We want to add a folding pillar jib with a powered hoist to the catalogue, for small machine shops and training workshops. One person there loads chucks, dies and castings of up to 200 kg, and today it takes two people and a forklift. They should lift with one hand on a handle at the load and walk it round by pushing. The load has to reach 3.5 m from the pillar and come in to 1.2 m, over at least 270 degrees. The hook must get from 0.2 m above the floor to 1.9 m, at 20 m/min or better with the full load. Pushing should take no more than 50 N anywhere, and the arms must stay where they are left. We'll prove every one with 250 kg.

The rooms are tight. Nothing may stand higher than 3.7 m, sweep more than 0.7 m behind the pillar's middle, or take more than a 1 m square of floor. The floors are sound concrete, 220 mm thick or more. The whole thing should stay under 800 kg, so that a stacker can bring it in. There is a single-phase 220 V outlet with a 10 A fuse, and usually no compressed air. It's indoors, 5 to 40 °C, with grinding dust about. If the power fails, the load must stay up.

Customers will swap the hook for their own grippers, which have an M16 stud 40 mm long with a 4 mm cross pin. They have a fitter but no crane, so he should be able to change whatever wears without taking the arms down. Plan on 150 a year.

---

**What 200 kg at 3.5 m does**

- The rope carries 200 × 9.81 = 1.96 kN, and 2.45 kN in the proof test.
- The load bends the pillar with 1.96 × 3.5 = 6.9 kN m. With the arms' weight I take 10 kN m (estimate).
- With the elbow square, the load twists the inner arm with 1.96 × 1.65 = 3.2 kN m.
- If the hook snags at full speed, the motor's momentum adds to its torque. I take a peak of 6.2 kN in the rope (estimate, to be tested).

**Decisions, from the floor to the hook**

1. **Bolt it down.** A ballasted base 0.9 m wide would need 10 / 0.45 = 22 kN, or 2.3 t, to stay upright. A 900 × 900 × 20 plate on twelve bonded M20 anchors does it instead. The far row of three pulls with about 10 / 0.85 / 3 = 4 kN each, and 10 kN in a snag. Set 170 mm deep, which 220 mm of sound concrete allows, one breaks out of C20/25 at about 7.7 × √20 × 170^1.5 N = 76 kN.

2. **A column sized for stiffness.** In 273 × 10 tube the stress is only 10 kN m / 524 cm³ = 19 MPa. The column leans 1.6 mm per metre at the rollers, which lowers the hook by about 5.5 mm.

3. **Swing on one bearing and two rollers.** Two bearings 150 mm apart inside a hub would each see 67 kN. I put a single spherical roller bearing on top and rollers on the column 555 mm lower, so the couple is 10 / 0.555 = 18 kN. The bearing aligns itself, so two jack screws can level the arm. The rollers stand 48° to either side of the arm, because a folded elbow leans the load about 45° aside at the drive's greatest steady pull (estimate). In a snag, toes on the carriage plates, 1 mm off the column, land and keep the arm upright.

4. **Box tubes for both arms.** An I-beam is soft in twist, and the folded elbow twists the inner arm. In 120 × 120 × 8 tube the twist gives 3.2 kN m / (2 × 112² × 8 mm³) = 16 MPa. With the arms straight, the load bends it with about 42 MPa where the side braces end. The outer arm is 120 × 120 × 6, with a haunch at its root.

5. **An electric rope hoist behind the column.** An air cylinder would need a compressor. A hoist at the tip, some 45 kg, would add 1.5 kN m and have to be pushed about. Rope suits the route better than link chain: it turns sideways at the elbow and down at the tip over plain sheaves.

6. **Drum and drive.** The rope is 5 mm, breaking at 16 kN, in one layer on a 150 mm drum.
   - The load needs 1.96 kN × 75 mm = 147 N m, and the proof load 184 N m.
   - A 1.5 kW servo motor gives 4.77 × 60 × 0.9 = 258 N m through a 60:1 planetary reducer rated at 310 N m.
   - At 3,000 rpm the drum turns at 50 rpm, so the hook rises at 23.6 m/min.
   - The motor's 8 N m spring brake holds 480 N m at the drum.
   - With the hook at its lowest, 2.8 turns remain in the groove, and one more round the drum's neck.

7. **Steer the rope over the elbow.** With a fixed sheave of 100 mm rope circle beside the elbow, the rope would pull about 50 mm off the axis at a right angle. That is 98 N m, and the arm would fold by itself. I put two sheaves on a carrier that pivots on the outer arm. Its toothed edge, of a 131-tooth circle, rolls on a 19-tooth pinion that the inner arm holds still. The rope then acts within 8.5 mm of the axis: 17 N m at full load, 21 N m at proof load.

8. **Drag that holds the arms.** Each joint has a friction ring pressed by three stacks of disc springs: 3 × 0.49 kN × 52 mm × 0.3 = 23 N m. Ring and lining are horseshoes, so at the elbow they slide out with the arm on.

9. **An elbow pin in opposed taper bearings.** The payload's 3.2 kN m over 145 mm puts 22 kN across each bearing. The pin is 42CrMo4, fast in a fork of two 20 mm plates.

10. **A handle in line with the load.** The grip slides 3 mm each way on the load rod against a centring spring, and a Hall sensor turns that into lifting speed. A 10 kN load cell sits above a swivel, so no wire crosses the turning joint. The rod's end takes the M16 stud and its cross pin.

**How each family is made at 150 a year**

- Plates: laser-cut from S235 and S355. Large ones have their edges broken on the mill, small ones are tumbled.
- Column, arms, post: sawn from tube. The inner arm's ends are coped to fit the hubs.
- Hubs, pins, drum, rollers, axles: turned. Hub seats are finished after welding, which would pull them out of true.
- Sheaves: turned from cast PA6 that has already taken up its moisture, so they keep their grip on the bearings.
- Hoist covers: vacuum-formed ABS. One tool makes both sides, 300 a year, too few for an injection mould.
- Handle shell and chin: sintered PA12, for their bosses and odd openings.
- Bought: motor, reducer, servo drive, bearings, seals, rope, load cell, hook, filter mats, sensors and switches.

**Cables**

- The supply passes a fused isolator on the column and hangs in a loop behind it. Swing stops keep it from winding up.
- The signal cable follows the arms to the tip, then coils round the rope to the handle. Plugs at the hoist and under the fork let the arms be parted.
- The stop button breaks two separate loops, so either one stops the drive.

**Assembly and service**

1. Weld and paint column and arms. Anchor the column plumb.
2. Lower the inner arm over the spindle, clamp the bearing, fit the roller carriage and level the arm.
3. Slide the fork over the elbow hub, drop in the pin and set the bearings' preload.
4. Fit carrier and pinion with arm and carrier straight, then the sheaves.
5. Hang the bench-tested hoist on its two shoulder screws, then bolt it.
6. Thread the rope from tip to drum, clamp it, wind it on and fit the guard.
7. To change the rope, only the guard comes off the hoist. With the groove run empty, the clamp faces the opening.

**Check against the brief**

- 200 kg at 3.5 m: reach met, 1,850 + 1,650 mm. The 250 kg proof is to be tested.
- In to 1.2 m: met, 1.06 m with the elbow folded 145.5°.
- 270° of swing: met, 329°.
- Hook from 0.2 to 1.9 m: met, 0.16 to 2.18 m.
- 20 m/min: met, 23.6.
- One hand on the handle: **missed** at the top. With the hook at 1.9 m the grip begins at 1.9 + 0.21 = 2.11 m and the stop button is at 2.34 m, beyond many people's reach. Controls lower down must be added.
- 50 N anywhere: **missed** near full reach. Swinging takes 23 / 3.5 = 7 N at full reach and 23 / 1.06 = 22 N close in, apart from friction in rollers and seals, and folding (23 + 5 + 17) / 1.65 = 27 N, with 5 N m for bearings and seals. Pushed straight outward at 3.4 m, the elbow lies only 0.41 m off the line of push, and the swing joint turns 0.47 times as far as the elbow: with the full load, up to (45 + 0.47 × 23) / 0.41 = 136 N. The operator has to push a little sideways there. Spring brakes that a hand on the grip releases must replace the drag, and longer arms must keep the elbow over (5 + 17) / 50 = 0.44 m off that line at 3.5 m, and further for the swing joint's own friction.
- Arms stay put: **missed** at proof load if the column is out of plumb, otherwise to be tested. 23 N m stands against the rope's 17, but at proof load the margin is thin, and wear and a leaning column eat into it. At proof load a column 1.6 mm per metre out of plumb, across the outer arm, adds 0.0016 × 2.45 kN × 1,650 mm = 6 N m to the rope's 21: 27 against 23, so the new brakes must hold more. At the swing the same lean pulls with 0.0016 × (2.45 × 3.5 + 3.1) kN m = 19 N m. The load also bends a plumb column and the inner arm; what that adds at the elbow is still to be calculated.
- 3.7 m high: met, 3.30 m. 0.7 m behind: met, 0.57 m. 1 m square: met, 0.90 m.
- 800 kg: about 680 kg estimated; the first one is to be weighed.
- 220 V, 10 A: not shown. 1,700 / 220 = 7.7 A of real power, but 12 A at a plain rectifier's power factor of about 0.65. A power-factor corrector or a lower current limit must keep it under 10 A. The drive's true input current is to be measured.
- Power failure: met by calculation, 480 against 184 N m.
- M16 grippers: thread met, 43 mm deep for the 40 mm stud. The 4 mm pin crosses it 15 mm from the rod's end; whether the customers' studs are drilled there has to be asked.
- Wear parts with the arms up: met for the rope, both friction linings and the filter mats, and for sheaves, guides, steering gear and the motor with its brake, which all unscrew in place. The column's rollers need the arm propped meanwhile. **Missed** for the main bearings and their seals, which need the arm lifted off. A braced jack stand, yet to be worked out, must hold and part the arms at their height.
- Dust and heat: swing and elbow are sealed, but the steering teeth lie open. To be tested. Steel dust on the live drive can start a fire, so a 5 mm foam mat lies behind the vents of each hoist cover. The guard's slots have none: the fan, which runs while the drive is live, blows out through them. The mats hold back some of the air, so the heat of drive and motor at 40 °C is to be tested with them in.

Still open: one brake and no slipping clutch. The risk assessment must settle whether a second brake goes on the drum, and a clutch into the drive. A snag therefore loads everything. The tip axle sees √2 × 6.2 = 8.8 kN and about 400 MPa, so it is 42CrMo4, which yields at 750 when quenched and tempered. The reducer sees 465 N m of the 930 it allows in an emergency stop. A worn brake would drop the load, so at each switch-on the drive must try it with 184 / 60 = 3.1 N m, hook empty, and not lift if it slips. That routine isn't written yet. The tip has no final limit switch, so a failed sensor could let the handle be driven into it: it needs one. Its feeler, which must hang inside the coiled cable, and its wiring have yet to be worked out.

The model below doesn't have the hand-released brakes, the longer arms, the stand, the lower controls or the tip's switch yet. Before release they must all be made, and the sums for arms and joints redone.

design.py (build123d, millimetres) builds the pieces and their assembly, and ends with product, the parts list, where each made piece names the folder of its shop programs. Its other words: bodies: what moves as one, the first standing still; joins: how the copies of a body hold; joints: a tree, each at 0 in the pose drawn; holds_by: the pair that keeps a setting, or hand, or load; flexible: thin and springy; stops: copies that meet at the end of a range; couples: gears, screws, belts and cables; followers: pushed along until they touch; springs: their two ends; cables: drawn only; order: each copy with the way it comes from, and how far; show: about six seconds of the product at work; stands: false if it is held, hung or bolted down; mounted: what a wall, door or bench holds; in_place: wound, tied or threaded where it sits; carries: the load of its use; yearly: how many are made in a year; spec: the ratings, loads, sizes and flows of such a product; drives: what moves each axis; tools: tool points with their payload; unit: two parts of one bought reducer or screw. Part 1 of 5:

FILE: design.py
"""Pillar-mounted folding jib with a servo rope hoist: 200 kg at 3.5 m reach."""

from math import acos, atan2, cos, degrees, hypot, pi, radians, sin, sqrt, tan

from build123d import *


# ---------------------------------------------------------------- axes and pose
SWING, ELBOW = 200, 73  # inner arm from +x; outer arm from the inner arm
INNER_L, OUTER_L = 1850, 1650
HANDLE_Z, HANDLE_TURN = 2145, 165  # top of the handle head; the way that its controls face
LIFT_UP, LIFT_DOWN = 520, 1500
PAYLOAD = 200  # kg

# ---------------------------------------------------------------- threads and fits
PITCH = {3: 0.5, 4: 0.7, 5: 0.8, 6: 1, 8: 1.25, 10: 1.5, 12: 1.75, 16: 2, 20: 2.5}
CLEAR = {3: 3.4, 4: 4.5, 5: 5.5, 6: 6.6, 8: 9, 10: 11, 12: 13.5, 16: 17.5, 20: 22}
GLAND_M, GLAND_PITCH = 16, 1.5  # EN 60423 thread of glands and panel sockets
NIPPLE_M, NIPPLE_THREAD = 6, 10  # DIN 71412 grease nipples, and the relief valves
SLIDE_FIT, PILOT_FIT = 0.04, 0.15  # off a shaft that is pushed through its seats; off a spigot that is bolted in
HUB_PRESS, ROLLER_PRESS, PLASTIC_PRESS = 0.06, 0.04, 0.2  # off the bore that grips a bought bearing; nylon needs more, for it grows when warm and damp
EDGE_BREAK = 0.4  # chamfer on the cut edges of the large plates; the smaller ones are tumbled

# ---------------------------------------------------------------- column
FLOOR_W, FLOOR_T, GROUT_D = 900, 20, 60
ANCHOR_RIM, ANCHOR_INNER, ANCHOR_L = 400, 255, 46
ANCHORS = [(x, y) for x in (-ANCHOR_RIM, 0, ANCHOR_RIM) for y in (-ANCHOR_RIM, 0, ANCHOR_RIM) if x or y]
ANCHORS += [(x, y) for x in (-ANCHOR_INNER, ANCHOR_INNER) for y in (-ANCHOR_INNER, ANCHOR_INNER)]
COLUMN_D, COLUMN_WALL, COLUMN_TOP = 273, 10, 2850
COLUMN_R = COLUMN_D / 2
GUSSETS, GUSSET_T, GUSSET_H, GUSSET_REACH, GUSSET_TOE, SNIPE = 4, 12, 430, 330, 20, 15
CAP_T, CAP_SPIGOT, CAP_BORE = 15, 15, 80  # spigot and bore
COLUMN_L = COLUMN_TOP - CAP_T - FLOOR_T
BACK = 65  # the side of the column that carries stop, isolator and cables
EARTH_Z, COLUMN_CLAMPS_Z = (2690, 2650, 1290), (250, 2000)  # earth bolts: one for each of the hoist's bonds, and one for the supply
EARTH_LUG, EARTH_LUG_T, EARTH_BARREL = 20, 0.8, (5, 9)  # ring terminal on a toothed washer of the same thickness
ISOLATOR_Z, ISOLATOR, ISOLATOR_PITCH = 1400, (80, 110, 65), 130
ISOLATOR_GLAND, ISOLATOR_EARTH = (22, 29), (-32, 19)  # beside its middle, and off the column
COLUMN_HOLES = [(5, (*COLUMN_CLAMPS_Z, ISOLATOR_Z - ISOLATOR_PITCH / 2, ISOLATOR_Z + ISOLATOR_PITCH / 2)), (8, EARTH_Z)]
LUG, LUG_HOLE, LUG_Z = (55, 60, 20), 34, 2770  # swing stop
BUFFER_D, BUFFER_H, BUFFER_STUD = 50, 20, 8
STOP_BLOCK, SWING_GAP = 60, 15.5  # square bar; the arm stops that far from its middle, with a buffer flat on its flank

# ---------------------------------------------------------------- swing joint; heights from the floor
HUB_D, HUB_Z, HUB_TOP, LID_H, LID_PCD, LID_SCREWS = 180, 2855, 3052, 38, 156, 4
LID_ROOF, LID_SINK, LID_THREAD, SPINDLE_THREAD = 8, (15, 10), 16, 18
SWING_BEARING, SWING_BEARING_Z = (70, 125, 31), 2890  # 22214: it takes pull and weight, and lets the arm be levelled
SWING_SEAL, WEB_SEAL, SEAL_INSET = (90, 125, 12), (78, 100, 10), 1  # DIN 3760; the one in the web keeps grease from the drag brake
HUB_CAVITY, HUB_THROAT, HUB_ROOM, WEB_Z, WEB_TOP = 112, 82, 138, 2967, 2992
END_PLATE_Z, SPINDLE_FOOT, END_PLATE_D, END_PLATE_T, END_PLATE_PCD = 3012, 40, 134, 15, 42
SPINDLE_TOP = END_PLATE_Z - 0.5  # it ends short, so that the end plate clamps the spacer and the bearing's inner ring
SPACER_D, SPACER_L = WEB_SEAL[0], END_PLATE_Z - SWING_BEARING_Z - SWING_BEARING[2]
SWING_PORTS = [(-1, 77), (1, 23)]  # side, and height on the hub: the nipple above the bearing, a relief valve below it

# drag brake of both joints: three bolts, each on a stack of disc springs
RING_D, RING_BORE, RING_T, LINING_T, RING_POCKET, RING_HOLE = 128, 80, 8, 3, (20.5, 2), 10.2
RING_GAP = 62  # ring and lining are horseshoes: with the bolts out, they slide off the elbow pin while the arm stays on
DRAG_PCD, DRAG_BOLTS, DRAG_M, DRAG_THREAD, DRAG_STEM, DRAG_STUB, DRAG_FLATS = 104, 3, 16, 33, (10, 10), (12.5, 9), 10
DISC_SPRING, DISCS = (10.2, 20), 5  # DIN 2093, in series
DRAG_DISCS = (0.8, 1.35, 1.2)  # thickness, free height, and the squeeze of a stack: 0.49 kN a bolt, 23 N m
STACK_H = DISCS * DRAG_DISCS[1] - DRAG_DISCS[2]
STACK_Z = LINING_T + RING_T - RING_POCKET[1]

# ---------------------------------------------------------------- inner arm: x from the column's axis
ARM, INNER_WALL, OUTER_WALL = 120, 8, 6  # walls
INNER_Z = 2975
INNER_BOTTOM, INNER_TOP = INNER_Z - ARM / 2, INNER_Z + ARM / 2
INNER_START, INNER_END = 74, INNER_L - 54.5
POST_X, POST_D, POST_W, POST_WALL, POST_Z = 205, 100, 150, 6, 2410
BRACE_T, BRACE_END, BRACE_TOP, BRACE_NOSE, BRACE_HEEL = 8, 1040, 3025, 2895, 320
BRACE_WINDOW = [(850, 2893, 20), (470, 2893, 30), (BRACE_HEEL, 2808, 20), (BRACE_HEEL, 2518, 10)]
PACKER_T, PACKER_RAIL, PACKER_STEP = (POST_W - ARM) / 2, 30, 10  # a packer stands out past the plate on it, which leaves a step for the fillet
STUB_Z, STUB_END = 2935, -173
FLANGE_T, FLANGE_W, FLANGE_Z = 12, 250, (2866, 3100)
FLANGE_FOOT, FLANGE_RIB, FLANGE_RIB_Z = 150, (50, 180, 6), 2895  # the rib stiffens the flange under the hoist
CLAMP, CLAMP_OFFSET, CLAMP_BORE = (30, 38, 18), 18, 8  # cable clamp; its cable lies beside its screw
TOP_CLAMPS_X, TOP_CLAMP_Y, UNDER_CLAMP_X, BUFFER_X = (365, 950), 34, 1515, 1645

# roller carriage
FOOT_X, FOOT_T, CARRIAGE_W = (195, 385), 20, 250
FOOT_Z = POST_Z - FOOT_T
JACK_T, JACK_H, JACK_Y, JACK_Z, JACK_L = 20, 50, 85, 2360, 50
JACK_HOLES = [(y, JACK_Z - FOOT_Z + JACK_H / 2) for y in (-JACK_Y, JACK_Y)]
CARRIAGE_X, CARRIAGE_HORN, CARRIAGE_T, CARRIAGE_GAP, CARRIAGE_CLEAR = (82, 355), (138, 154), 12, 56, 148
CARRIAGE_Z = FOOT_Z - 2 * CARRIAGE_T - CARRIAGE_GAP
CARRIAGE_BOLT, CARRIAGE_SLOT = (240, 98), 28
CARRIAGE_TUBE = (40, 25, 3)  # takes each bolt's clamping force across the gap
WEB_T, WEB_R, WEB_INSET, WEB_BACK = 8, 15, 5, 195
WEB_FRONT = CARRIAGE_X[1] - WEB_INSET
ROLLER_D, ROLLER_W, ROLLER_SHIELD = 70, 50, (46, 2)  # the shield keeps dust from the bearings
ROLLER_ANGLE = 48  # so that neither roller lifts when the folded arm leans the drive's greatest pull 45 degrees aside
CARRIAGE_TOE = (COLUMN_R + 1, 55, 61)  # radius and angles of the toe beyond each roller: it lands on the column when a snag leans the load 51 degrees
ROLLER_ORBIT = COLUMN_R + ROLLER_D / 2
ROLLERS = [(ROLLER_ORBIT * cos(radians(ROLLER_ANGLE)), s * ROLLER_ORBIT * sin(radians(ROLLER_ANGLE))) for s in (1, -1)]
ROLLER_Z = CARRIAGE_Z + CARRIAGE_T + CARRIAGE_GAP / 2
WHEEL_BEARING, SHIM_D, SHIM_T, RIB_D = (20, 47, 14), 28, 3, 41  # an opposed pair of NJ 204 in each roller, a pair of 6204 in each sheave
AXLE_D, PAIR_W = WHEEL_BEARING[0], 2 * WHEEL_BEARING[2] + SHIM_T
AXLE_HEAD, AXLE_THREAD = (32, 5), 25
FIT_SHIM = 0.5  # DIN 988: two to each stack that goes between welded plates, picked to fill the gap

# ---------------------------------------------------------------- elbow and outer arm: x from the elbow's axis
ELBOW_HUB_D, ELBOW_HUB_Z, ELBOW_HUB_L = 150, INNER_BOTTOM - 13, 177  # it stands out under the tube for an 8 mm fillet, which the lower fork clears by 7
TAPER, TAPER_CUP, TAPER_INSET, ELBOW_THROAT = (50, 80, 20), 15.5, 16, 70  # 32010
ELBOW_SEAL, SEAL_WELL = (60, 80, 8), 4  # DIN 3760; the well above it keeps what weeps from the lining
RELIEF_INSET = 16.5  # a relief valve lies between each bearing and its seal
ELBOW_PORTS = [(-1, ELBOW_HUB_L / 2), (1, RELIEF_INSET), (1, ELBOW_HUB_L - RELIEF_INSET)]  # side and height of the nipple, and of the valves
OUTER_Z = 3038
OUTER_BOTTOM, OUTER_TOP = OUTER_Z - ARM / 2, OUTER_Z + ARM / 2
FORK_T, FORK_W, FORK_BACK, FORK_Z, LOWER_FORK_END, UPPER_FORK_END = 20, 145, -75, 2880, 400, 430
FORK_IN, FORK_TOP = FORK_Z + FORK_T, OUTER_TOP + FORK_T
PIN_NUT, PIN_NUT_PITCH = (50, 75, 25), 1.5  # KMT 10
NUT_CAP = (92, 32, 2)  # across, height and wall of the cap that is pushed over it
PIN_Z, PIN_TOP, PIN_FLAT, PIN_FLAT_Z = FORK_Z - PIN_NUT[2] - 2, FORK_TOP + 11, 24, FORK_TOP - 3
PIN_RELIEF = FORK_Z - PIN_Z - 1
PIN_SHOULDER = ELBOW_HUB_Z + ELBOW_HUB_L - TAPER_INSET
SLEEVE_L = ELBOW_HUB_Z + TAPER_INSET - FORK_IN
KEEPER, KEEPER_SCREWS = (36, 52, 5), [(44, 14), (44, -14)]
OUTER_START, ROOT_T, ROOT_W = 250, 12, 132
HAUNCH_T, HAUNCH_W, HAUNCH_ANGLE, HAUNCH_END, HAUNCH_FLOOR_L = 6, 108, 10.5, 790, 422
FORK_GLAND, ROOT_GLAND_Z = (180, 18), 3020
STRIKER, ELBOW_GAP = (58, 10, 110), 34.5  # flat bar; the arms fold until that angle is left, and a buffer lies flat on it
SHEAVE_D, SHEAVE_HUB_D, GROOVE_R = 185, 72, 2.7
TIP_GROOVE = (174, 16, 20)  # the rope's pitch circle, the rim's width and the flank's angle

# Each of the elbow's sheaves has a lip and one wide flange. The left one stands upside down, so the flanges overlap and shut the rope in above and below.
# Their grooves lie on the straight line from the drum to the tip sheave, so nothing pulls the rope out of them.
ELBOW_GROOVE, SHEAVE_LIP, SHEAVE_FLANGE = (100, 15, 45), (109, 7.5, 1), (17, 27)  # pitch circle and both flanks' angles; the lip's circle, back and rounding; the flange's faces
SHEAVE_X, SHEAVE_Y = 85, 55  # with the arm straight

# They stand on a carrier that pivots on the outer arm, and whose teeth roll on a pinion that the inner arm holds still. The fold thus steers them so that the
# rope's way keeps its length: the rope acts within 8.5 of the axis at every angle, 17 N m at full load. It meets the tip sheave at most 3 degrees aside
MODULE, PRESSURE_ANGLE, BACKLASH, PINION_TEETH, SECTOR_TEETH, SECTOR_GAPS = 4, 20, 0.3, 19, 131, 18
STEERING, CARRIER_X = PINION_TEETH / SECTOR_TEETH, MODULE * (PINION_TEETH + SECTOR_TEETH) / 2
PINION_Z, PINION_T, PINION_BUSH, PINION_PCD, PINION_SCREWS = PIN_TOP + 1, 20, (20, 23, 20), 42, 4
STAY_T, STAY_R, STAY_W, STAY_WAIST, STAY_TAPER = 6, 8, 88, 40, (20, 55)  # it holds the pinion; its waist lets the fork fold past
STAY_LEG, STAY_END, STAY_BOLTS = -172, -232, [(-205, 26), (-205, -26)]
STAY_RISE = PINION_Z + PINION_T - INNER_TOP
CARRIER_Z, CARRIER_T, CARRIER_HUB, CARRIER_SIDE, SECTOR_RIM, SECTOR_END = PINION_Z, 15, 32, [(-105, 60, 20), (-190, 60, 15)], 240, 25
CARRIER_BUSH, CARRIER_COLLAR = (30, 34, 40), 40  # ISO 3547 wrapped bushes: they come oversize, and their seat is H7
PIVOT_D, PIVOT_FLANGE, PIVOT_PCD, PIVOT_WAY = 50, (100, 8), 76, 54  # the housing of the carrier's bushes, and its hole in the tube
COLLAR_SEAT, PIVOT_SINK, CIRCLIP = FORK_TOP + 3, 18.2, (28.6, 36, 1.5)  # DIN 471
CARRIER_FLOOR = COLLAR_SEAT - 2 * CARRIER_BUSH[2]
SHEAVE_POSTS = [(SHEAVE_X - CARRIER_X, s * SHEAVE_Y) for s in (1, -1)]
ROPE_KEEPER, KEEPER_BAR = (112, 144, 3), (72, 80, 120)  # a ring 1.5 off each lip; the middle, length and width of its bar
PILLAR, PILLAR_SPACER, PILLARS = (6.4, 12, 40), 10, [(102, 50), (102, -50)]  # they carry both keepers, ahead of the sheaves
PILLAR_HOLES = [(SHEAVE_X - CARRIER_X + x, y) for x, y in PILLARS]
SHEAVE_Z = CARRIER_Z + CARRIER_T + PILLAR[2] + ROPE_KEEPER[2] + PILLAR_SPACER / 2  # for the carrier lies under them
SHEAVE_POST_D, SHEAVE_POST_FLATS, POST_FLAT, POST_RELIEF, POST_FOOT = 32, 27, (12, 14), 3, CARRIER_T
SHEAVE_SEAT = SHEAVE_Z - PAIR_W / 2 - CARRIER_Z - CARRIER_T

# tip housing: x from the rope
TIP_FRONT, TIP_FLOOR_Z, TIP_TOP, TIP_T, TIP_FLOOR_BACK, TIP_FRONT_Z = 45, 3020, 3195, 6, -105, 3083
TIP_W, CHEEK_T = POST_W, 8
TIP_AXLE = (-TIP_GROOVE[0] / 2, 3125)
TUBE_END, END_T, END_Z = -235, 10, (2958, 3108)
CHEEK = [(TIP_FRONT, TIP_FLOOR_Z + TIP_T), (TIP_FRONT, TIP_TOP, 3), (-70, TIP_TOP, 60), (-150, 3165, 60), (-240, 3112, 40), (-345, 3094, 5),
         (-345, 2982, 5), (-240, END_Z[0] - 3, 10), (-218, END_Z[0] - 3, 5), (-150, TIP_FLOOR_Z + TIP_T, 20)]
GUARD_ROD = (14, 3098)
GUARD_TUBE, GUARD_TUBE_L, GUARD_SHIM = (20, 9), TIP_W - 2 * FIT_SHIM, (8.1, 14)  # it stands 2 off the sheave's rim, so a slack rope can't pass
TIP_GUIDE_D, TIP_GUIDE_T, TIP_GUIDE_NECK, TIP_GUIDE_H, TIP_GUIDE_BORE, TIP_GUIDE_SCREW = 104, 10, 60, 28, 10, 41
COIL_R, COIL_WIRE, COIL_START, COIL_LEAD = 65, 8, 205, 12  # it begins at that angle, with a short straight
COIL_TURNS, COIL_CLOSE = 27, 0.14  # its turns bunch downward, to this part of the top pitch
CLIP_OFFSET, CLIP_W, CLIP_T = 10.5, 10, 0.6  # holds the coil's ends, under the tip and on the handle
TIP_CLIPS_AT, TIP_SOCKET = [(1, COIL_LEAD / 2), (-1, 92)], (-12, 3015)  # the side of each clip's screw, and how far it stands before the coil

# ---------------------------------------------------------------- hoist: x and z from the drum's axis, y along it
HOIST_X, HOIST_Z = -295, 3085
HOIST_HALF, HOIST_FRONT, HOIST_REAR, HOIST_TOP, HOIST_BOTTOM, HOIST_R = 135, 110, -108.5, 208, -145, 25
FRONT_T, SIDE_T, HOIST_FLOOR_T, GUARD_T, GUARD_LIP = 12, 8, 6, 1.5, -78
FRONT_IN, SIDE_IN = HOIST_FRONT - FRONT_T, HOIST_HALF - SIDE_T
MOUNT_BOLTS, MOUNT_WASHER = [(y, z) for y in (-100, 100) for z in (-95, -10)], (13, 30, 6)  # DIN 7349
# Two shoulder screws drop into slots in the flange's top edge; their heads hold the hoist while its bolts are out
HANGERS, HANGER, HANGER_SLOT = [(-70, -3), (70, -3)], (12, 16), 12.5
TIE_D, TIES = 20, [(-92, -115), (-92, 85), (16, 192)]  # between the sides; the last lies over the centre of mass, and takes a sling while the guard is off
GUARD_SCREWS_Y, GUARD_SCREWS_Z, GUARD_THREAD = (-110, 110), (-70, 130), 11
GUARD_VENT, GUARD_VENTS = (160, 6), [(0, z) for z in range(110, 171, 15)]
COVER_L, COVER_WALL, COVER_HALF, COVER_PLAY = 295, 3, 108, 0.5
COVER_DRAFT = {"side": 5, "top": 26, "bottom": 3}
COVER_R = {"top": 25, "bottom": 40, "end": 20}
COVER_RIM, RIM_W, RIM_RAMP = 2, 8, 5  # the raised band round the mouth, flush with the guard
COVER_SCREWS_Z, COVER_SCREW_IN = (-75, 120), 18
COVER_VENTS, COVER_VENT_D = [(u, v) for u in range(-90, 55, 18) for v in range(-36, 37, 18)], 10  # in one sunk panel
VENT_MAT, VENT_MAT_AT = (166, 94, 5), -18  # it keeps steel dust from the drive, and reaches 6 past the outer vents; its middle along the panel
BRACKET_T, BRACKET_R, BRACKET_W, BRACKET_FOOT, BRACKET_LEG = 4, 4, 26, 22, 28
NOSE_D, NOSE_L, NOSE_BORE, NOSE_Z, NOSE_PCD, NOSE_THREAD = 115, 90, 78, 80, 96, 15
SIGNAL_SOCKET, INLET_AT, INLET_M, MAINS_PLUG_END = (95, 92), (-55, 100), 20, 45
BOND_SCREWS = [(-55, 35, 0), (10, 100, 90)]  # under the floor: each bond's place, and the turn of its lug

# drive train
ROPE_D, DRUM_D, DRUM_PITCH, DRUM_CREST, DRUM_BORE, DRUM_Y, DRUM_WEB = 5, 150, 6.5, 149, 128, (-32, 78), (18, 28)
ROPE_Y, ROPE_TURNS = -6.5, 6
ANCHOR_Y = ROPE_Y + ROPE_TURNS * DRUM_PITCH
DRUM_GROOVE = (3, 60)  # its floor's width and its angle
# The rope leaves the groove there, goes once more round a plain neck beyond the baffle, and ends under a clamp on its outside. To change it, take the guard off and
# jog the drum past the lower limit until the groove is empty: the clamp then faces the open rear.
DRUM_NECK, DRUM_NECK_Y, ANCHOR_FLAT = (116, 144), 34, (68, 38)  # the flat's height over the axis, and where it begins
ROPE_CLAMP, ROPE_CLAMP_Y, ROPE_CLAMP_PITCH, ROPE_SQUEEZED = (38, 20, 10), 58, 22, 4.2
ROPE_RISE = (SHEAVE_Z - HOIST_Z - DRUM_D / 2) / (INNER_L + SHEAVE_X - HOIST_X)  # from the drum to the elbow's sheaves
RATIO, MOTOR_NM, MOTOR_RPM, EFFICIENCY, TORQUE_LIMIT = 60, 4.77, 3000, 0.9, 260
REDUCER_Y, REDUCER_D, REDUCER_L, ADAPTER, ADAPTER_L = -48, 120, 110, 115, 50  # size 120 planetary reducer
REDUCER_PILOT, REDUCER_PCD, SHAFT_D, SHAFT_SHOULDER, SHAFT_END, KEY = (90, 8), 108, 32, 12, 70, (10, 8, 50)  # DIN 6885 key
MOTOR, MOTOR_L, MOTOR_PILOT, MOTOR_PCD, MOTOR_SHAFT, MOTOR_FLANGE = 100, 184, (95, 3), 115, (19, 40), 10  # 100 mm servo flange
MOTOR_Y = REDUCER_Y - REDUCER_L - ADAPTER_L
HUB_COLLAR, HUB_SCREW = (56, 18), (18, 8, -143)
MOTOR_PLUGS, MOTOR_PLUG_Z, MOTOR_PLUG_AT = (-20, 14), -82, 110
HOUSING_D, HOUSING_BORE, HOUSING_FLOOR, HOUSING_FLANGE, HOUSING_PCD = 138, 122, 12, (166, 12), 152
DISC_D, DISC_T, DISC_HUB, DISC_SPIGOT, DISC_PCD, KEYWAY_DEPTH = 120, 12, 55, 6, 96, 3.3
DISC_Y = REDUCER_Y + SHAFT_SHOULDER
END_WASHER = (46, 5)
RAILS, RAIL_D, RAIL_PLAY, RAIL_THREAD, GUIDE_W = [(-26, 104), (42, 104)], 10, 0.2, 12, 36
RAIL_HOLE, RAIL_SHIM = 6.6, 1  # the wide holes set the follower's depth; the shim takes up the welded frame's width
RAIL_L = 2 * SIDE_IN - RAIL_SHIM
BAFFLE_D, BAFFLE_BORE, BAFFLE_SEAT, BAFFLE_Y, BAFFLE_LIP = 168, 156.6, 136.1, (-58, 35), (124, 2.5)  # it stands 3.8 off the crests, so no turn can leave its groove
BAFFLE_WINDOW, BAFFLE_SCREWS, BAFFLE_THREAD = (-8, 58), (0, -90), 11  # for follower and rope; the screws' angles from the top
GUIDE = [(-40, 86, 2), (60, 86, 6), (60, 62, 2), (74, 62, 2), (74, 112, 6), (92, 112, 2), (92, 128, 2), (-40, 128, 2)]
GUIDE_FORK = (12, 84)  # width and top: the taut rope, at most 1.2 degrees aside, runs free in it
FOLLOWER, FOLLOWER_PRESS, FOLLOWER_Y = (5, 28), 0.08, -2 * DRUM_PITCH
FOLLOWER_Z = (DRUM_D - ROPE_D) / 2 + 0.2
FOLLOWER_DEPTH = FOLLOWER_Z + FOLLOWER[1] - GUIDE[0][1]
# Each limit is set to switch about 22 of hook travel past the working range. The upper sensor faces a screw; the lower one looks up at a vane,
# which passes 2 over it, so the guide can run on to the rope's anchor.
TARGET, TARGET_OUT, TARGET_THREAD = (85, 120), 8, 20
VANE, VANE_T = [(58, -18, 3), (90, -18, 3), (90, 18), (96, 26), (96, 50, 1), (80, 50, 1), (58, 18, 3)], 1.5
VANE_SCREWS, VANE_SLOT, VANE_THREAD = [(66, -8), (66, 8)], 9, 10
LIMITS, LIMIT, LIMIT_SCREWS = [(-48, TARGET[1], 180), (64.5, 126, -90)], (18, 36, 18), (16, 28)  # the middle of each face, and the way that its body runs
# The slack switch presses its roller down on the rope with 3 N. The empty handle lets it sink 10 degrees; at 20, under 30 N in the rope, it switches.
SLACK_PIVOT, SLACK_CASE, SLACK_SCREWS, SLACK_SHAFT = (87, -26, 92), (22, 30, 60), [(-10, 40), (10, 40)], (6, 12)
SLACK_LEVER, SLACK_ROLLER, SLACK_RANGE = (50, 8, 2), (14, 54), [-3, 26]

# electrics
SIDE_OPENING, LOWER_WAY, UPPER_WAY, WAY_D = 172, (-52, -106), (50, 150), 28
BLANK_D, BLANK_T = 184, 1.5  # shuts that opening: the fan draws air in at the cover's vents, over the drive, and out past the resistor
FAN, FAN_AT, FAN_PITCH, EARTH_STUD = (60, 25), (-45, 150), 50, (-88, -55)
RESISTOR, RESISTOR_Z, RESISTOR_PITCH = (150, 50, 26), 176, 166
CHASSIS_T, CHASSIS_R, CHASSIS_FOOT, CHASSIS_L, CHASSIS_ROOT, CHASSIS_Z, CHASSIS_SCREW = 3, 3, 30, 262, (-115, 110), (-115, 58), (20, 97)
CHASSIS_WINDOW = (40, -10, 36, 70)  # centre along and up, length and height
DRIVE, DRIVE_AT, DRIVE_SCREWS = (160, 166, 55), (165, -29), [(y, z) for y in (77, 253) for z in (-22, 46)]
PSU, PSU_AT, PSU_SCREWS = (99, 64, 30), (186, -80), [(130, -80), (242, -80)]
FILTER, FILTER_AT, FILTER_SCREWS = (50, 46, 36), (62, -88), [(31, -88), (93, -88)]
MAIN_BOARD, MAIN_BOARD_AT, MAIN_BOARD_HOLES, STANDOFF = (140, 84), (160, 10), [(x, y) for x in (-64, 0, 64) for y in (-36, 36)], (4.2, 12)
BOARD_T, UNIT_LUG, PLUG_PITCH = 1.6, 3.5, 2.5  # no two plugs of a board are alike
MAIN_PLUGS = {"supply": (-46, -33), "brake": (-22, -33), "drive": (28, -33), "handle": (46, 33), "fan": (18, 33),
              "heat": (-14, 33), "upper": (-30, 33), "lower": (-46, 33), "slack": (-62, 14)}

# ---------------------------------------------------------------- handle: z from the top of its head, x toward its controls
HEAD_R, HEAD_H, HEAD_WALL, HEAD_FLAT, HEAD_PANEL, HEAD_SHOULDER, HEAD_RIM = 89, 110, 2.5, 80, 3.5, (72, 22), (79, 22)
HEAD_BOSSES, HEAD_BOSS_R, BOARD_BOSS_R, HEAD_SCREW_R = (60, 180, 300), 66, 52, 44
SOCKET_ANGLE, SOCKET_Z, SOCKET_R, SOCKET_CONE = 115, -38, 100, (38, 28, 15)  # the socket's boss: across its root and its end, and its length
STOP_Z, DISPLAY_Z, DISPLAY, DISPLAY_PITCH, BUTTONS_Y, BUTTON_Z = -40, -72, (32, 18), 42, (-15, 15), -94
CHIN_Z, NECK_Z, NECK_BORE, SENSOR_R, SENSOR_Z = -126, -140, 53, 43, -129
CLEVIS_D, CLEVIS_H, CLEVIS_FLANGE, CLEVIS_FLATS, CLEVIS_SLOT, CLEVIS_ROOT, CLEVIS_PIN = 50, 108, (100, 10), 40, 12, 68, (16, 88)
CELL_D, CELL_Z, CELL_PCD, CELL_SCREWS, CELL_RECESS = 74, (-6, -36), 63, 6, 48
CELL_LEAD, CELL_STUB, CELL_NOTCH = (240, -20), (6, 5), (9, 49)  # its lead's angle and height; the notch in the shell that it passes
SWIVEL_D, SWIVEL_Z, SWIVEL_M, SWIVEL_PITCH, SWIVEL_THREAD, SWIVEL_FLATS, SWIVEL_FLAT_L = 48, (-44, -92), 40, 1.5, 12, 41, 12
ROD_THRUST, ROD_THRUST_Z, ROD_BUSH = (17, 30, 9), -80, (17, 19, 12)  # 51103
ROD_M, ROD_WASHER, ROD_NUT, ROD_PIN, PIN_WAY, STEM_RECESS = 12, (12, 25, 3), (19, 7, 16, 10), (3, 16), 3.5, (16, 3)  # DIN 937: hexagon and crown
ROD_SHOULDER = ROD_THRUST_Z + ROD_THRUST[2]
ROD_PIN_Z = ROD_SHOULDER + ROD_WASHER[2] + ROD_NUT[1] + ROD_PIN[0] / 2
ROD_D, ROD_TOP, ROD_NECK, COLLAR_D, COLLAR_Z = 20, -55, 28, 45, (-289, -319)
TOOL_M, TOOL_DEPTH, TOOL_PIN_Z = 16, 40, -304  # tool mount: M16, 40 deep, cross pin 4
PRINT_PLAY, SOCKET_BOSS, SENSOR_BOSS = 0.3, 7, 11
GRIP_D, GRIP_Z, GRIP_TRAVEL, GRIP_FLANGE, GRIP_PCD = 50, (-112, -273), 3, (104, 10), 41.5
GRIP_SLOT, GRIP_THREAD, FLANGE_SINK, RING_PIN_HOLE = 5, 10, 9.2, 4.1
GRIP_BUSH, GRIP_BUSH_Z, GRIP_SEAT, GRIP_POCKET, GRIP_THROAT, FLANGE_BORE = (20, 32, 80), -156, 32.04, 30.6, 25, 30  # LM20L ball bush
# The upper spring lies between two washers, each of which rests on both rod and grip: it holds the grip in the middle with 5.7 N,
# and gives 14 N at the end of either stroke. The soft lower spring carries the grip's 9 N of weight
SPRING_D, SPRING_L, UPPER_SPRING, LOWER_SPRING, CENTRING_WASHER = 26, 20, (2, 22), (1.2, 46), (17, 30, 3)  # wire and free length
CAPSULE_TOP = GRIP_BUSH_Z + SPRING_L + 2 * CENTRING_WASHER[2]
SPRING_SEAT_Z = GRIP_BUSH_Z - GRIP_BUSH[2] - SPRING_L
STOP_RING, STOP_PIN_Z = (24, SWIVEL_Z[1] - 0.4 - CAPSULE_TOP), CAPSULE_TOP + 8
# The Hall sensor looks at the magnet's rim from the side, where the field passes through zero and changes most
MAGNET, GRIP_SENSOR, SENSOR_L = (36, 48, 5), (90, 26.5), 16  # the sensor's angle, and the radius of its face
HANDLE_BOARD, HANDLE_BOARD_Z = (116, 54), -94
HANDLE_PLUGS = {"coil": (115, 50), "cell": (240, 50), "stop": (328, 50), "display": (32, 50), "buttons": (0, 50), "hand": (270, 50), "grip": (74, 50)}  # angle, radius
CROSS_PIN = (4, 45)  # ISO 8752
THIMBLE_TOP = 175
EYE_Z, EYE_D, BAIL, HOOK_R, HOOK_WIRE, HOOK_END = -341, 40, (64, 48), 24, 18, -502


# ---------------------------------------------------------------- sketches and features that many pieces share
def outline(corners, plane=Plane.XY):
    """A polygon; a third number rounds that corner."""
    with BuildSketch(plane) as sketch:
        with BuildLine():
            Polyline([c[:2] for c in corners], close=True)
        make_face()
        for x, y, r in (c for c in corners if len(c) > 2):
            fillet(sketch.vertices().sort_by_distance((x, y, 0))[0], r)
    return sketch.sketch


def section(corners):
    """Half of a round piece, as (radius, z); a third number chamfers that corner, or rounds it if negative."""
    with BuildSketch(Plane.XZ) as sketch:
        with BuildLine():
            Polyline([c[:2] for c in corners], close=True)
        make_face()
        for r, z, size in (c for c in corners if len(c) > 2):
            corner = sketch.vertices().sort_by_distance((r, z, 0))[0]
            chamfer(corner, size) if size > 0 else fillet(corner, -size)
    return sketch.sketch


def mirrored(corners):
    """The corners, then their images across the x axis."""
    return corners + [(x, -y, *r) for x, y, *r in reversed(corners)]


def box_tube(w, h, wall, plane):
    """EN 10219 hollow section: its outer corners have twice the wall as radius."""
    with BuildSketch(plane) as sketch:
        RectangleRounded(w, h, 2 * wall)
        RectangleRounded(w - 2 * wall, h - 2 * wall, wall, mode=Mode.SUBTRACT)
    return sketch.sketch


def polar(radius, angle):
    return radius * cos(radians(angle)), radius * sin(radians(angle))


def circle_of(pcd, count, start=0):
    return [polar(pcd / 2, start + k * 360 / count) for k in range(count)]


def facing(at, way):
    """A place whose z axis points that way."""
    return Location(Plane(origin=at, z_dir=way))


def tapped(d, depth):
    """A blind thread, and its core hole beyond."""
    Hole(d / 2, depth)
    Hole((d - PITCH[d]) / 2, depth + 4 * PITCH[d])


def grease_ports(d, ports):
    return [facing((0, side * d / 2, z), (0, side, 0)) for side, z in ports]


def tooth_gap(teeth):
    """The gap on +x of an involute wheel; each flank is one arc."""
    pitch = MODULE * teeth / 2
    base, root, top = pitch * cos(radians(PRESSURE_ANGLE)), pitch - 1.25 * MODULE, pitch + 1.1 * MODULE
    involute = lambda r: tan(acos(base / r)) - acos(base / r)
    start = max(base, pitch - 0.85 * MODULE)
    flank = [polar(r, degrees(pi / teeth / 2 + BACKLASH / pitch / 4 + involute(r) - involute(pitch))) for r in (start, (start + top) / 2, top)]
    other = [(x, -y) for x, y in flank]
    with BuildSketch() as sketch:
        with BuildLine():
            ThreePointArc(*flank)
            ThreePointArc(flank[0], (root, 0), other[0])
            ThreePointArc(*other)
            Polyline(other[2], (top + 1, 0), flank[2])
        make_face()
    return sketch.sketch


UP = (Align.CENTER, Align.CENTER, Align.MIN)
DOWN = (Align.CENTER, Align.CENTER, Align.MAX)


# ================================================================ column
def make_floor_plate():
    with BuildPart() as p:
        with BuildSketch():
            RectangleRounded(FLOOR_W, FLOOR_W, 10)
            Circle(GROUT_D / 2, mode=Mode.SUBTRACT)
        extrude(amount=FLOOR_T)
        with Locations(*ANCHORS):
            Hole(CLEAR[20] / 2)
    return p.part


def make_gusset():
    reach = GUSSET_REACH - COLUMN_R
    with BuildPart() as p:
        extrude(outline([(SNIPE, 0), (reach, 0), (reach, GUSSET_TOE), (SNIPE, GUSSET_H), (0, GUSSET_H), (0, SNIPE)]), GUSSET_T, dir=(0, 0, 1))
    return p.part


def make_column():
    with BuildPart() as p:
        with BuildSketch():
            Circle(COLUMN_R)
            Circle(COLUMN_R - COLUMN_WALL, mode=Mode.SUBTRACT)
        extrude(amount=COLUMN_L)
        for d, heights in COLUMN_HOLES:
            with Locations(*[facing((COLUMN_R, 0, z - FLOOR_T), (1, 0, 0)) for z in heights]):
                Hole(d / 2, 2 * COLUMN_WALL)
    return p.part


def make_column_cap():
    spigot = COLUMN_R - COLUMN_WALL - 0.5
    with BuildPart() as p:
        revolve(section([(CAP_BORE / 2, -CAP_SPIGOT, 1), (spigot, -CAP_SPIGOT, 2), (spigot, 0), (COLUMN_R, 0, 4), (COLUMN_R, CAP_T, 2), (CAP_BORE / 2, CAP_T, 1)]), Axis.Z)
    return p.part


def make_spindle():
    foot, collar, seat = (CAP_BORE - 0.2) / 2, SWING_SEAL[0] / 2, (SWING_BEARING[0] - SLIDE_FIT) / 2
    shoulder, top = SWING_BEARING_Z - COLUMN_TOP, SPINDLE_TOP - COLUMN_TOP
    with BuildPart() as p:
        revolve(section([(0, -SPINDLE_FOOT), (foot, -SPINDLE_FOOT, 1), (foot, 0), (collar, 0), (collar, shoulder, 2), (seat, shoulder), (seat, top, 1.5), (0, top)]), Axis.Z)
        with Locations((0, 0, top)), PolarLocations(END_PLATE_PCD / 2, 3, 60):
            tapped(8, SPINDLE_THREAD)
    return p.part


def make_stop_lug():
    length, height, t = LUG
    with BuildPart() as p:
        extrude(outline(mirrored([(0, height / 2), (length, height / 2, 8)])), t, dir=(0, 0, 1))
        with Locations((LUG_HOLE, 0)):
            Hole(8 / 2)
    return p.part


def stop_block_half(radius):
    """Half the stop block's width, that far from the column's axis."""
    return radius * tan(radians(SWING_GAP)) - (LUG[2] / 2 + BUFFER_H) / cos(radians(SWING_GAP))


def make_stop_block():
    """A wedge that widens along +y, away from the column."""
    half, root, tip = STOP_BLOCK / 2, stop_block_half(COLUMN_R), stop_block_half(COLUMN_R + STOP_BLOCK)
    with BuildPart() as p:
        extrude(outline([(-root, -half), (root, -half), (tip, half), (-tip, half)]), half, both=True)
    return p.part


# ================================================================ swing joint
def make_swing_hub(stock=0.0):
    top, seat, cavity, throat = HUB_TOP - HUB_Z, (SWING_BEARING[1] - HUB_PRESS) / 2 - stock, HUB_CAVITY / 2, HUB_THROAT / 2
    step, web, floor = SWING_BEARING_Z + SWING_BEARING[2] - HUB_Z, WEB_Z - HUB_Z, WEB_TOP - HUB_Z
    with BuildPart() as p:
        revolve(section([(seat, 0, 1 + stock), (HUB_D / 2, 0, 1.5), (HUB_D / 2, top, 1.5), (HUB_ROOM / 2, top, 1), (HUB_ROOM / 2, floor), (throat, floor, 1),
                         (throat, web + WEB_SEAL[2], 1), (WEB_SEAL[1] / 2, web + WEB_SEAL[2]), (WEB_SEAL[1] / 2, web, 1), (cavity, web), (cavity, step, 1), (seat, step)]), Axis.Z)
        with Locations((0, 0, top)), PolarLocations(LID_PCD / 2, LID_SCREWS, 45):
            tapped(8, LID_THREAD)
        with Locations(*grease_ports(HUB_D, SWING_PORTS)):
            Hole(NIPPLE_M / 2, NIPPLE_THREAD)
            Hole((NIPPLE_M - PITCH[NIPPLE_M]) / 2, HUB_D / 2 - cavity + 3)
    return p.part


def make_hub_lid():
    pilot = HUB_ROOM / 2 - 0.1
    with BuildPart() as p:
        revolve(section([(0, LID_H - LID_ROOF), (pilot - 6, LID_H - LID_ROOF), (pilot - 6, -4, 0.5), (pilot, -4, 1), (pilot, 0), (HUB_D / 2, 0, 1.5), (HUB_D / 2, LID_H, 3), (0, LID_H)]), Axis.Z)
        with Locations((0, 0, LID_H)), PolarLocations(LID_PCD / 2, LID_SCREWS, 45):
            CounterBoreHole(CLEAR[8] / 2, LID_SINK[0] / 2, LID_SINK[1])
    return p.part


def make_spacer(bore, outside, length):
    """A plain sleeve that is pushed over a shaft."""
    inner = (bore + 0.1) / 2
    with BuildPart() as p:
        revolve(section([(inner, 0, 0.5), (outside / 2, 0, 0.5), (outside / 2, length, 0.5), (inner, length, 0.5)]), Axis.Z)
    return p.part


def make_bearing_spacer():
    return make_spacer(SWING_BEARING[0], SPACER_D, SPACER_L)


def make_end_plate():
    with BuildPart() as p:
        Cylinder(END_PLATE_D / 2, END_PLATE_T, align=UP)
        with PolarLocations(END_PLATE_PCD / 2, 3, 60):
            Hole(CLEAR[8] / 2)
        with PolarLocations(DRAG_PCD / 2, DRAG_BOLTS):
            Hole(DRAG_M / 2)
    return p.part


def horseshoe():
    with BuildSketch() as sketch:
        Circle(RING_D / 2)
        Circle(RING_BORE / 2, mode=Mode.SUBTRACT)
        Rectangle(RING_D, RING_GAP, align=(Align.MAX, Align.CENTER), mode=Mode.SUBTRACT)
        fillet(sketch.vertices().filter_by_position(Axis.X, -RING_D, 0), 3)
    return sketch.sketch


def make_pressure_ring():
    with BuildPart() as p:
        extrude(horseshoe(), RING_T, dir=(0, 0, 1))
        with Locations((0, 0, RING_T)), PolarLocations(DRAG_PCD / 2, DRAG_BOLTS):
            CounterBoreHole(RING_HOLE / 2, RING_POCKET[0] / 2, RING_POCKET[1])  # the springs sit here, and the bolts' stems keep the ring from turning
    return p.part


def make_friction_lining():
    with BuildPart() as p:
        extrude(horseshoe(), LINING_T, dir=(0, 0, 1))
    return p.part


def make_drag_bolt():
    """z = 0 is the shoulder that bears on the disc springs; the stem runs through them."""
    (stem, below), (stub, above), r = DRAG_STEM, DRAG_STUB, DRAG_M / 2
    top = DRAG_THREAD + above
    with BuildPart() as p:
        revolve(section([(0, -below), (stem / 2, -below, 1), (stem / 2, 0), (r, 0, 1.2), (r, DRAG_THREAD, 1.2), (stub / 2, DRAG_THREAD), (stub / 2, top, 0.5), (0, top)]), Axis.Z)
        with Locations(*[(0, s * (DRAG_FLATS / 2 + 5), DRAG_THREAD + 1) for s in (1, -1)]):
            Box(DRAG_M, 10, above, align=UP, mode=Mode.SUBTRACT)  # spanner flats
    return p.part


# ================================================================ inner arm
def make_inner_tube():
    with BuildPart() as p:
        extrude(box_tube(ARM, ARM, INNER_WALL, Plane.YZ.offset(INNER_START)), INNER_END - INNER_START)
        for x, d in ((0, HUB_D), (INNER_L, ELBOW_HUB_D)):
            with Locations((x, 0, 0)):
                Cylinder(d / 2, 2 * ARM, mode=Mode.SUBTRACT)
        with Locations(*[(x, TOP_CLAMP_Y, ARM / 2) for x in TOP_CLAMPS_X], facing((UNDER_CLAMP_X, CLAMP_OFFSET, -ARM / 2), (0, 0, -1))):
            Hole(5 / 2, 2 * INNER_WALL)
        with Locations(*[facing((BUFFER_X, s * ARM / 2, 0), (0, s, 0)) for s in (1, -1)], *[(INNER_L + x, y, ARM / 2) for x, y in STAY_BOLTS]):
            Hole(8 / 2, 2 * INNER_WALL)
    return p.part


def make_hoist_stub():
    with BuildPart() as p:
        extrude(box_tube(ARM, ARM, INNER_WALL, Plane.YZ.offset(STUB_END)), -INNER_START - STUB_END)
        Cylinder(HUB_D / 2, 2 * ARM, mode=Mode.SUBTRACT)
    return p.part


def make_hoist_flange():
    low, high, half = FLANGE_Z[0] - HOIST_Z, FLANGE_Z[1] - HOIST_Z, FLANGE_W / 2
    with BuildPart() as p:
        with BuildSketch() as s:
            add(outline([(-FLANGE_FOOT / 2, low, 10), (FLANGE_FOOT / 2, low, 10), (half, HOIST_BOTTOM, 10), (half, high, 10), (-half, high, 10), (-half, HOIST_BOTTOM, 10)]))
            for y, z in HANGERS:
                with Locations((y, high)):
                    SlotOverall(2 * (high - z) + HANGER[0], HANGER_SLOT, rotation=90, mode=Mode.SUBTRACT)
                chamfer(s.vertices().sort_by_distance((y, high, 0))[:2], 2)
        extrude(s.sketch, FLANGE_T, dir=(0, 0, 1))
        with Locations(*MOUNT_BOLTS):
            Hole(CLEAR[12] / 2)
        with Locations((0, STUB_Z - HOIST_Z)):
            Hole(20 / 2)  # vents the stub
    return p.part


def make_flange_rib():
    depth, width, t = FLANGE_RIB
    with BuildPart() as p:
        extrude(outline(mirrored([(0, width / 2), (-depth, width / 2, 5)])), t, dir=(0, 0, 1))
    return p.part


def make_packer():
    with BuildPart() as p:
        with BuildSketch():
            RectangleRounded(ARM, ARM, 3)
        extrude(amount=PACKER_T)
    return p.part


def make_brace_packer():
    """A frame that fills the gap between tube and brace plate from end to end."""
    length = BRACE_END - POST_X + 2 * PACKER_STEP
    with BuildPart() as p:
        with BuildSketch():
            RectangleRounded(length, ARM, 3)
            RectangleRounded(length - 2 * PACKER_RAIL, ARM - 2 * PACKER_RAIL, 15, mode=Mode.SUBTRACT)
        extrude(amount=PACKER_T)
    return p.part


def make_post():
    with BuildPart() as p:
        extrude(box_tube(POST_D, POST_W, POST_WALL, Plane.XY), INNER_BOTTOM - POST_Z)
    return p.part


def make_brace_plate():
    edge = [(POST_X, POST_Z), (BRACE_HEEL, POST_Z), (BRACE_END, BRACE_NOSE, 15), (BRACE_END, BRACE_TOP, 8), (POST_X, BRACE_TOP, 8)]
    with BuildPart() as p:
        extrude(outline([(x, z - INNER_Z, *r) for x, z, *r in edge]), BRACE_T, dir=(0, 0, 1))
        extrude(outline([(x, z - INNER_Z, r) for x, z, r in BRACE_WINDOW]), BRACE_T, dir=(0, 0, 1), mode=Mode.SUBTRACT)
    return p.part


def make_post_foot():
    x, y = CARRIAGE_BOLT
    with BuildPart() as p:
        extrude(outline(mirrored([(FOOT_X[0], CARRIAGE_W / 2, 8), (FOOT_X[1], CARRIAGE_W / 2, 3)])), FOOT_T, dir=(0, 0, 1))
        with Locations((x, y), (x, -y)):
            Hole(16 / 2)
    return p.part


def make_jack_bar():
    with BuildPart() as p:
        with BuildSketch():
            RectangleRounded(CARRIAGE_W, JACK_H, 3)
        extrude(amount=JACK_T)
        with Locations(*JACK_HOLES):
            Hole(16 / 2)
    return p.part

def make_carriage_plate():
    (x, y), (toe, heel, tip) = CARRIAGE_BOLT, CARRIAGE_TOE
    with BuildPart() as p:
        with BuildSketch() as s:
            add(outline(mirrored([polar(COLUMN_R, tip), (CARRIAGE_X[0], CARRIAGE_HORN[1], 15), (*CARRIAGE_HORN, 20), (FOOT_X[0], CARRIAGE_W / 2, 20), (CARRIAGE_X[1], CARRIAGE_W / 2, 5)])))
            Circle(toe, mode=Mode.SUBTRACT)
            with BuildLine():
                CenterArc((0, 0), CARRIAGE_CLEAR, -ROLLER_ANGLE, 2 * ROLLER_ANGLE)
                Polyline(mirrored([polar(CARRIAGE_CLEAR, ROLLER_ANGLE), polar(COLUMN_R, heel)]))
            make_face(mode=Mode.SUBTRACT)
            with Locations((x, y), (x, -y)):
                SlotOverall(CARRIAGE_SLOT, CLEAR[16], mode=Mode.SUBTRACT)  # the jack screws level the arm
        extrude(s.sketch, CARRIAGE_T, dir=(0, 0, 1))
        with Locations(*ROLLERS):
            Hole(AXLE_D / 2)
    return p.part


def make_carriage_web():
    half, back = CARRIAGE_W / 2 - WEB_INSET, WEB_BACK - WEB_FRONT
    with BuildPart() as p:
        extrude(outline([(back, half), (0, half, WEB_R + WEB_T), (0, -half, WEB_R + WEB_T), (back, -half),
                         (back, WEB_T - half), (-WEB_T, WEB_T - half, WEB_R), (-WEB_T, half - WEB_T, WEB_R), (back, half - WEB_T)]), CARRIAGE_GAP, dir=(0, 0, 1))
    return p.part


def make_carriage_tube():
    with BuildPart() as p:
        extrude(box_tube(*CARRIAGE_TUBE, Plane.XY), CARRIAGE_GAP)
    return p.part


def bearing_seats(half, press):
    """The bore of a roller or sheave, from the top down: two seats, and a rib between them."""
    seat, rib = (WHEEL_BEARING[1] - press) / 2, SHIM_T / 2
    return [(seat, half, 0.5), (seat, rib), (RIB_D / 2, rib), (RIB_D / 2, -rib), (seat, -rib), (seat, -half, 0.5)]


def make_roller(stock=0.0):
    half = ROLLER_W / 2
    with BuildPart() as p:
        revolve(section([(ROLLER_D / 2, -half, 2), (ROLLER_D / 2, half, 2), *bearing_seats(half, ROLLER_PRESS + 2 * stock)]), Axis.Z)
    return p.part


def make_roller_spacer():
    """It stands on a carriage plate; its boss bears on the inner ring through a shim, and its rim fills the roller's bore."""
    (shield, boss), bore, length = ROLLER_SHIELD, (AXLE_D + 0.1) / 2, (CARRIAGE_GAP - PAIR_W) / 2 - FIT_SHIM
    with BuildPart() as p:
        revolve(section([(bore, 0, 0.5), (shield / 2, 0, 0.5), (shield / 2, length - boss, 0.5), (SHIM_D / 2, length - boss), (SHIM_D / 2, length, 0.5), (bore, length, 0.5)]), Axis.Z)
    return p.part


def make_axle(grip):
    """A headed axle with an M16 end and a screwdriver slot; z = 0 is under its head."""
    (head, t), shank, end = AXLE_HEAD, (AXLE_D - SLIDE_FIT) / 2, -grip - AXLE_THREAD
    with BuildPart() as p:
        revolve(section([(0, t), (head / 2, t, 1), (head / 2, 0), (shank, 0), (shank, 3 - grip, 0.5), (6.5, 3 - grip), (6.5, -grip - 1), (8, -grip - 1), (8, end, 1.5), (0, end)]), Axis.Z)
        with Locations((0, 0, t)):
            Box(head + 2, 3, 2, align=DOWN, mode=Mode.SUBTRACT)
    return p.part


def make_roller_axle():
    return make_axle(CARRIAGE_GAP + 2 * CARRIAGE_T)


# ================================================================ elbow
def make_elbow_hub(stock=0.0):
    seat, throat, depth, top = (TAPER[1] - HUB_PRESS) / 2 - stock, ELBOW_THROAT / 2, TAPER_INSET + TAPER[2], ELBOW_HUB_L
    with BuildPart() as p:
        revolve(section([(seat, 0, 1 + stock), (ELBOW_HUB_D / 2, 0, 1.5), (ELBOW_HUB_D / 2, top, 1.5), (seat, top, 1 + stock), (seat, top - depth), (throat, top - depth), (throat, depth), (seat, depth)]), Axis.Z)
        with Locations(*grease_ports(ELBOW_HUB_D, ELBOW_PORTS)):
            Hole(NIPPLE_M / 2, NIPPLE_THREAD)
            Hole((NIPPLE_M - PITCH[NIPPLE_M]) / 2, ELBOW_HUB_D / 2 - throat + 3)
    return p.part


def make_elbow_pin():
    head, seat, thread = (ELBOW_SEAL[0] - SLIDE_FIT) / 2, (TAPER[0] - SLIDE_FIT) / 2, PIN_NUT[0] / 2
    relief, shoulder, top = PIN_RELIEF, PIN_SHOULDER - PIN_Z, PIN_TOP - PIN_Z
    journal, end = (PINION_BUSH[0] - SLIDE_FIT) / 2, PINION_Z + PINION_T - 1 - PIN_Z  # it centres the pinion
    with BuildPart() as p:
        revolve(section([(0, 0), (thread, 0, 1.5), (thread, relief), (thread - 1.2, relief), (thread - 1.2, relief + 4), (seat, relief + 4), (seat, shoulder), (head, shoulder, 1.5), (head, top, 1),
                         (journal, top, -1), (journal, end, 1), (0, end)]), Axis.Z)
        with Locations((PIN_FLAT, 0, PIN_FLAT_Z - PIN_Z)):
            Box(20, 60, 20, align=(Align.MIN, Align.CENTER, Align.MIN), mode=Mode.SUBTRACT)  # for the keeper
    return p.part


def make_seal_sleeve():
    return make_spacer(TAPER[0], ELBOW_SEAL[0], SLEEVE_L)


def make_keeper():
    length, width, t = KEEPER
    with BuildPart() as p:
        extrude(outline(mirrored([(PIN_FLAT + 0.2, width / 2, 2), (PIN_FLAT + length, width / 2, 6)])), t, dir=(0, 0, 1))
        with Locations(*KEEPER_SCREWS):
            Hole(CLEAR[8] / 2)
    return p.part


def make_lower_fork():
    with BuildPart() as p:
        extrude(outline(mirrored([(FORK_BACK, FORK_W / 2, 25), (LOWER_FORK_END, FORK_W / 2, 5)])), FORK_T, dir=(0, 0, 1))
        Hole(TAPER[0] / 2)
        with Locations(FORK_GLAND):
            Hole(GLAND_M / 2)
    return p.part


def make_upper_fork():
    with BuildPart() as p:
        extrude(outline(mirrored([(FORK_BACK, FORK_W / 2, 25), (UPPER_FORK_END, FORK_W / 2, 5)])), FORK_T, dir=(0, 0, 1))
        Hole(ELBOW_SEAL[0] / 2)
        with Locations(*KEEPER_SCREWS):
            Hole(8 / 2)
        with PolarLocations(DRAG_PCD / 2, DRAG_BOLTS, 60):
            Hole(DRAG_M / 2)
        with Locations((CARRIER_X, 0, FORK_T)):
            Hole(PIVOT_D / 2)
            with PolarLocations(PIVOT_PCD / 2, 4, 45):
                Hole(8 / 2)
    return p.part


def make_root_plate():
    with BuildPart() as p:
        Box(ROOT_W, OUTER_TOP - FORK_IN, ROOT_T, align=(Align.CENTER, Align.MIN, Align.MIN))
        with Locations((FORK_GLAND[1], ROOT_GLAND_Z - FORK_IN)):
            Hole(GLAND_M / 2)
    return p.part


def make_striker():
    """Its face looks along +y; the mitred end, at the origin, lies on the root plate."""
    length, t, height = STRIKER
    mitre = t / 2 * tan(radians(ELBOW_GAP))
    with BuildPart() as p:
        extrude(outline([(-length, -t / 2), (-mitre, -t / 2), (mitre, t / 2), (-length, t / 2)]), height / 2, both=True)
    return p.part


# ================================================================ outer arm
def make_outer_tube():
    with BuildPart() as p:
        extrude(box_tube(ARM, ARM, OUTER_WALL, Plane.YZ), OUTER_L + TUBE_END - OUTER_START)
        with Locations((CARRIER_X - OUTER_START, 0, ARM / 2)):
            Hole(PIVOT_WAY / 2, 2 * OUTER_WALL)
    return p.part


def make_haunch_side():
    depth, rise = OUTER_BOTTOM - FORK_IN, (HAUNCH_END - LOWER_FORK_END) * tan(radians(HAUNCH_ANGLE))
    with BuildPart() as p:
        extrude(outline([(OUTER_START, 0), (LOWER_FORK_END, 0), (HAUNCH_END, rise), (HAUNCH_END, depth), (OUTER_START, depth)]), HAUNCH_T, dir=(0, 0, 1))
    return p.part


def make_haunch_floor():
    with BuildPart() as p:
        Box(HAUNCH_FLOOR_L, HAUNCH_W, HAUNCH_T, align=(Align.MIN, Align.CENTER, Align.MIN))
    return p.part


def make_tip_sheave():
    half, rim, top, pitch = PAIR_W / 2, TIP_GROOVE[1] / 2, SHEAVE_D / 2, TIP_GROOVE[0] / 2
    flank = radians(TIP_GROOVE[2])
    centre = pitch - ROPE_D / 2 + GROOVE_R
    vee = centre - GROOVE_R / sin(flank)
    mouth = (top - vee) * tan(flank)
    side = [(SHEAVE_HUB_D / 2, half, 1), (SHEAVE_HUB_D / 2 + half - rim, rim), (top, rim, 1), (top, mouth)]
    with BuildPart() as p:
        revolve(section([*[(r, -z, *c) for r, z, *c in side], (vee, 0, -GROOVE_R), *side[::-1], *bearing_seats(half, PLASTIC_PRESS)]), Axis.Z)
    return p.part


def make_sheave(grooved=True):
    """z = 0 is the rope's plane; the lip lies below it, and the wide flange above."""
    half, lip, back, (face, top) = PAIR_W / 2, SHEAVE_LIP[0] / 2, SHEAVE_LIP[1], SHEAVE_FLANGE
    centre, steep, wide = (ELBOW_GROOVE[0] - ROPE_D) / 2 + GROOVE_R, radians(ELBOW_GROOVE[1]), radians(ELBOW_GROOVE[2])
    flank = lambda angle, r: GROOVE_R / cos(angle) + (r - centre) * tan(angle)
    vee = centre - (flank(steep, centre) + flank(wide, centre)) / (tan(steep) + tan(wide))
    groove = [(lip, -flank(steep, lip), -SHEAVE_LIP[2]), (vee, flank(wide, vee), -GROOVE_R)] if grooved else [(lip, flank(wide, lip))]
    (seat, _, lead), *bore = bearing_seats(half, PLASTIC_PRESS)
    with BuildPart() as p:
        revolve(section([(lip + back - half, -half), (lip, -back), *groove, (centre + (face - flank(wide, centre)) / tan(wide), face),
                         (SHEAVE_D / 2, face, -3), (SHEAVE_D / 2, top, -3), (seat, top, lead), *bore]), Axis.Z)
    return p.part


def make_rope_keeper():
    """It lies round the left sheave's lip; turned over, round the right one's. The rope leaves between the bars of the two."""
    (bore, outside, t), (x, length, width) = ROPE_KEEPER, KEEPER_BAR
    with BuildPart() as p:
        with BuildSketch():
            with Locations((0, SHEAVE_Y)):
                Circle(outside / 2)
            with Locations((x, 0)):
                RectangleRounded(length, width, 8)
            with Locations((0, SHEAVE_Y), (0, -SHEAVE_Y)):
                Circle(bore / 2, mode=Mode.SUBTRACT)
            Rectangle(bore / 2, bore, mode=Mode.SUBTRACT)  # blunts both horns
        extrude(amount=t)
        with Locations(*PILLARS):
            Hole(CLEAR[6] / 2)
    return p.part


def make_sheave_carrier():
    """Its pivot is the origin, and its teeth look along -x."""
    tips, step = MODULE * (SECTOR_TEETH / 2 + 1), 360 / SECTOR_TEETH
    horn = polar(tips + MODULE, 180 - SECTOR_END)
    with BuildPart() as p:
        with BuildSketch() as s:
            add(outline(mirrored([(CARRIER_HUB, CARRIER_HUB, 30), *CARRIER_SIDE, (*polar(SECTOR_RIM, 180 - SECTOR_END), 5), horn, (-CARRIER_X, horn[1])])))
            Circle(tips, mode=Mode.INTERSECT)
            with PolarLocations(0, SECTOR_GAPS, 180 - step * (SECTOR_GAPS - 1) / 2, step * SECTOR_GAPS):
                add(tooth_gap(SECTOR_TEETH), mode=Mode.SUBTRACT)
        extrude(s.sketch, CARRIER_T, dir=(0, 0, 1))
        for d, places in ((AXLE_D, [(0, 0)]), (16, SHEAVE_POSTS), (6, PILLAR_HOLES)):
            with Locations(*places):
                Hole(d / 2)
    return p.part
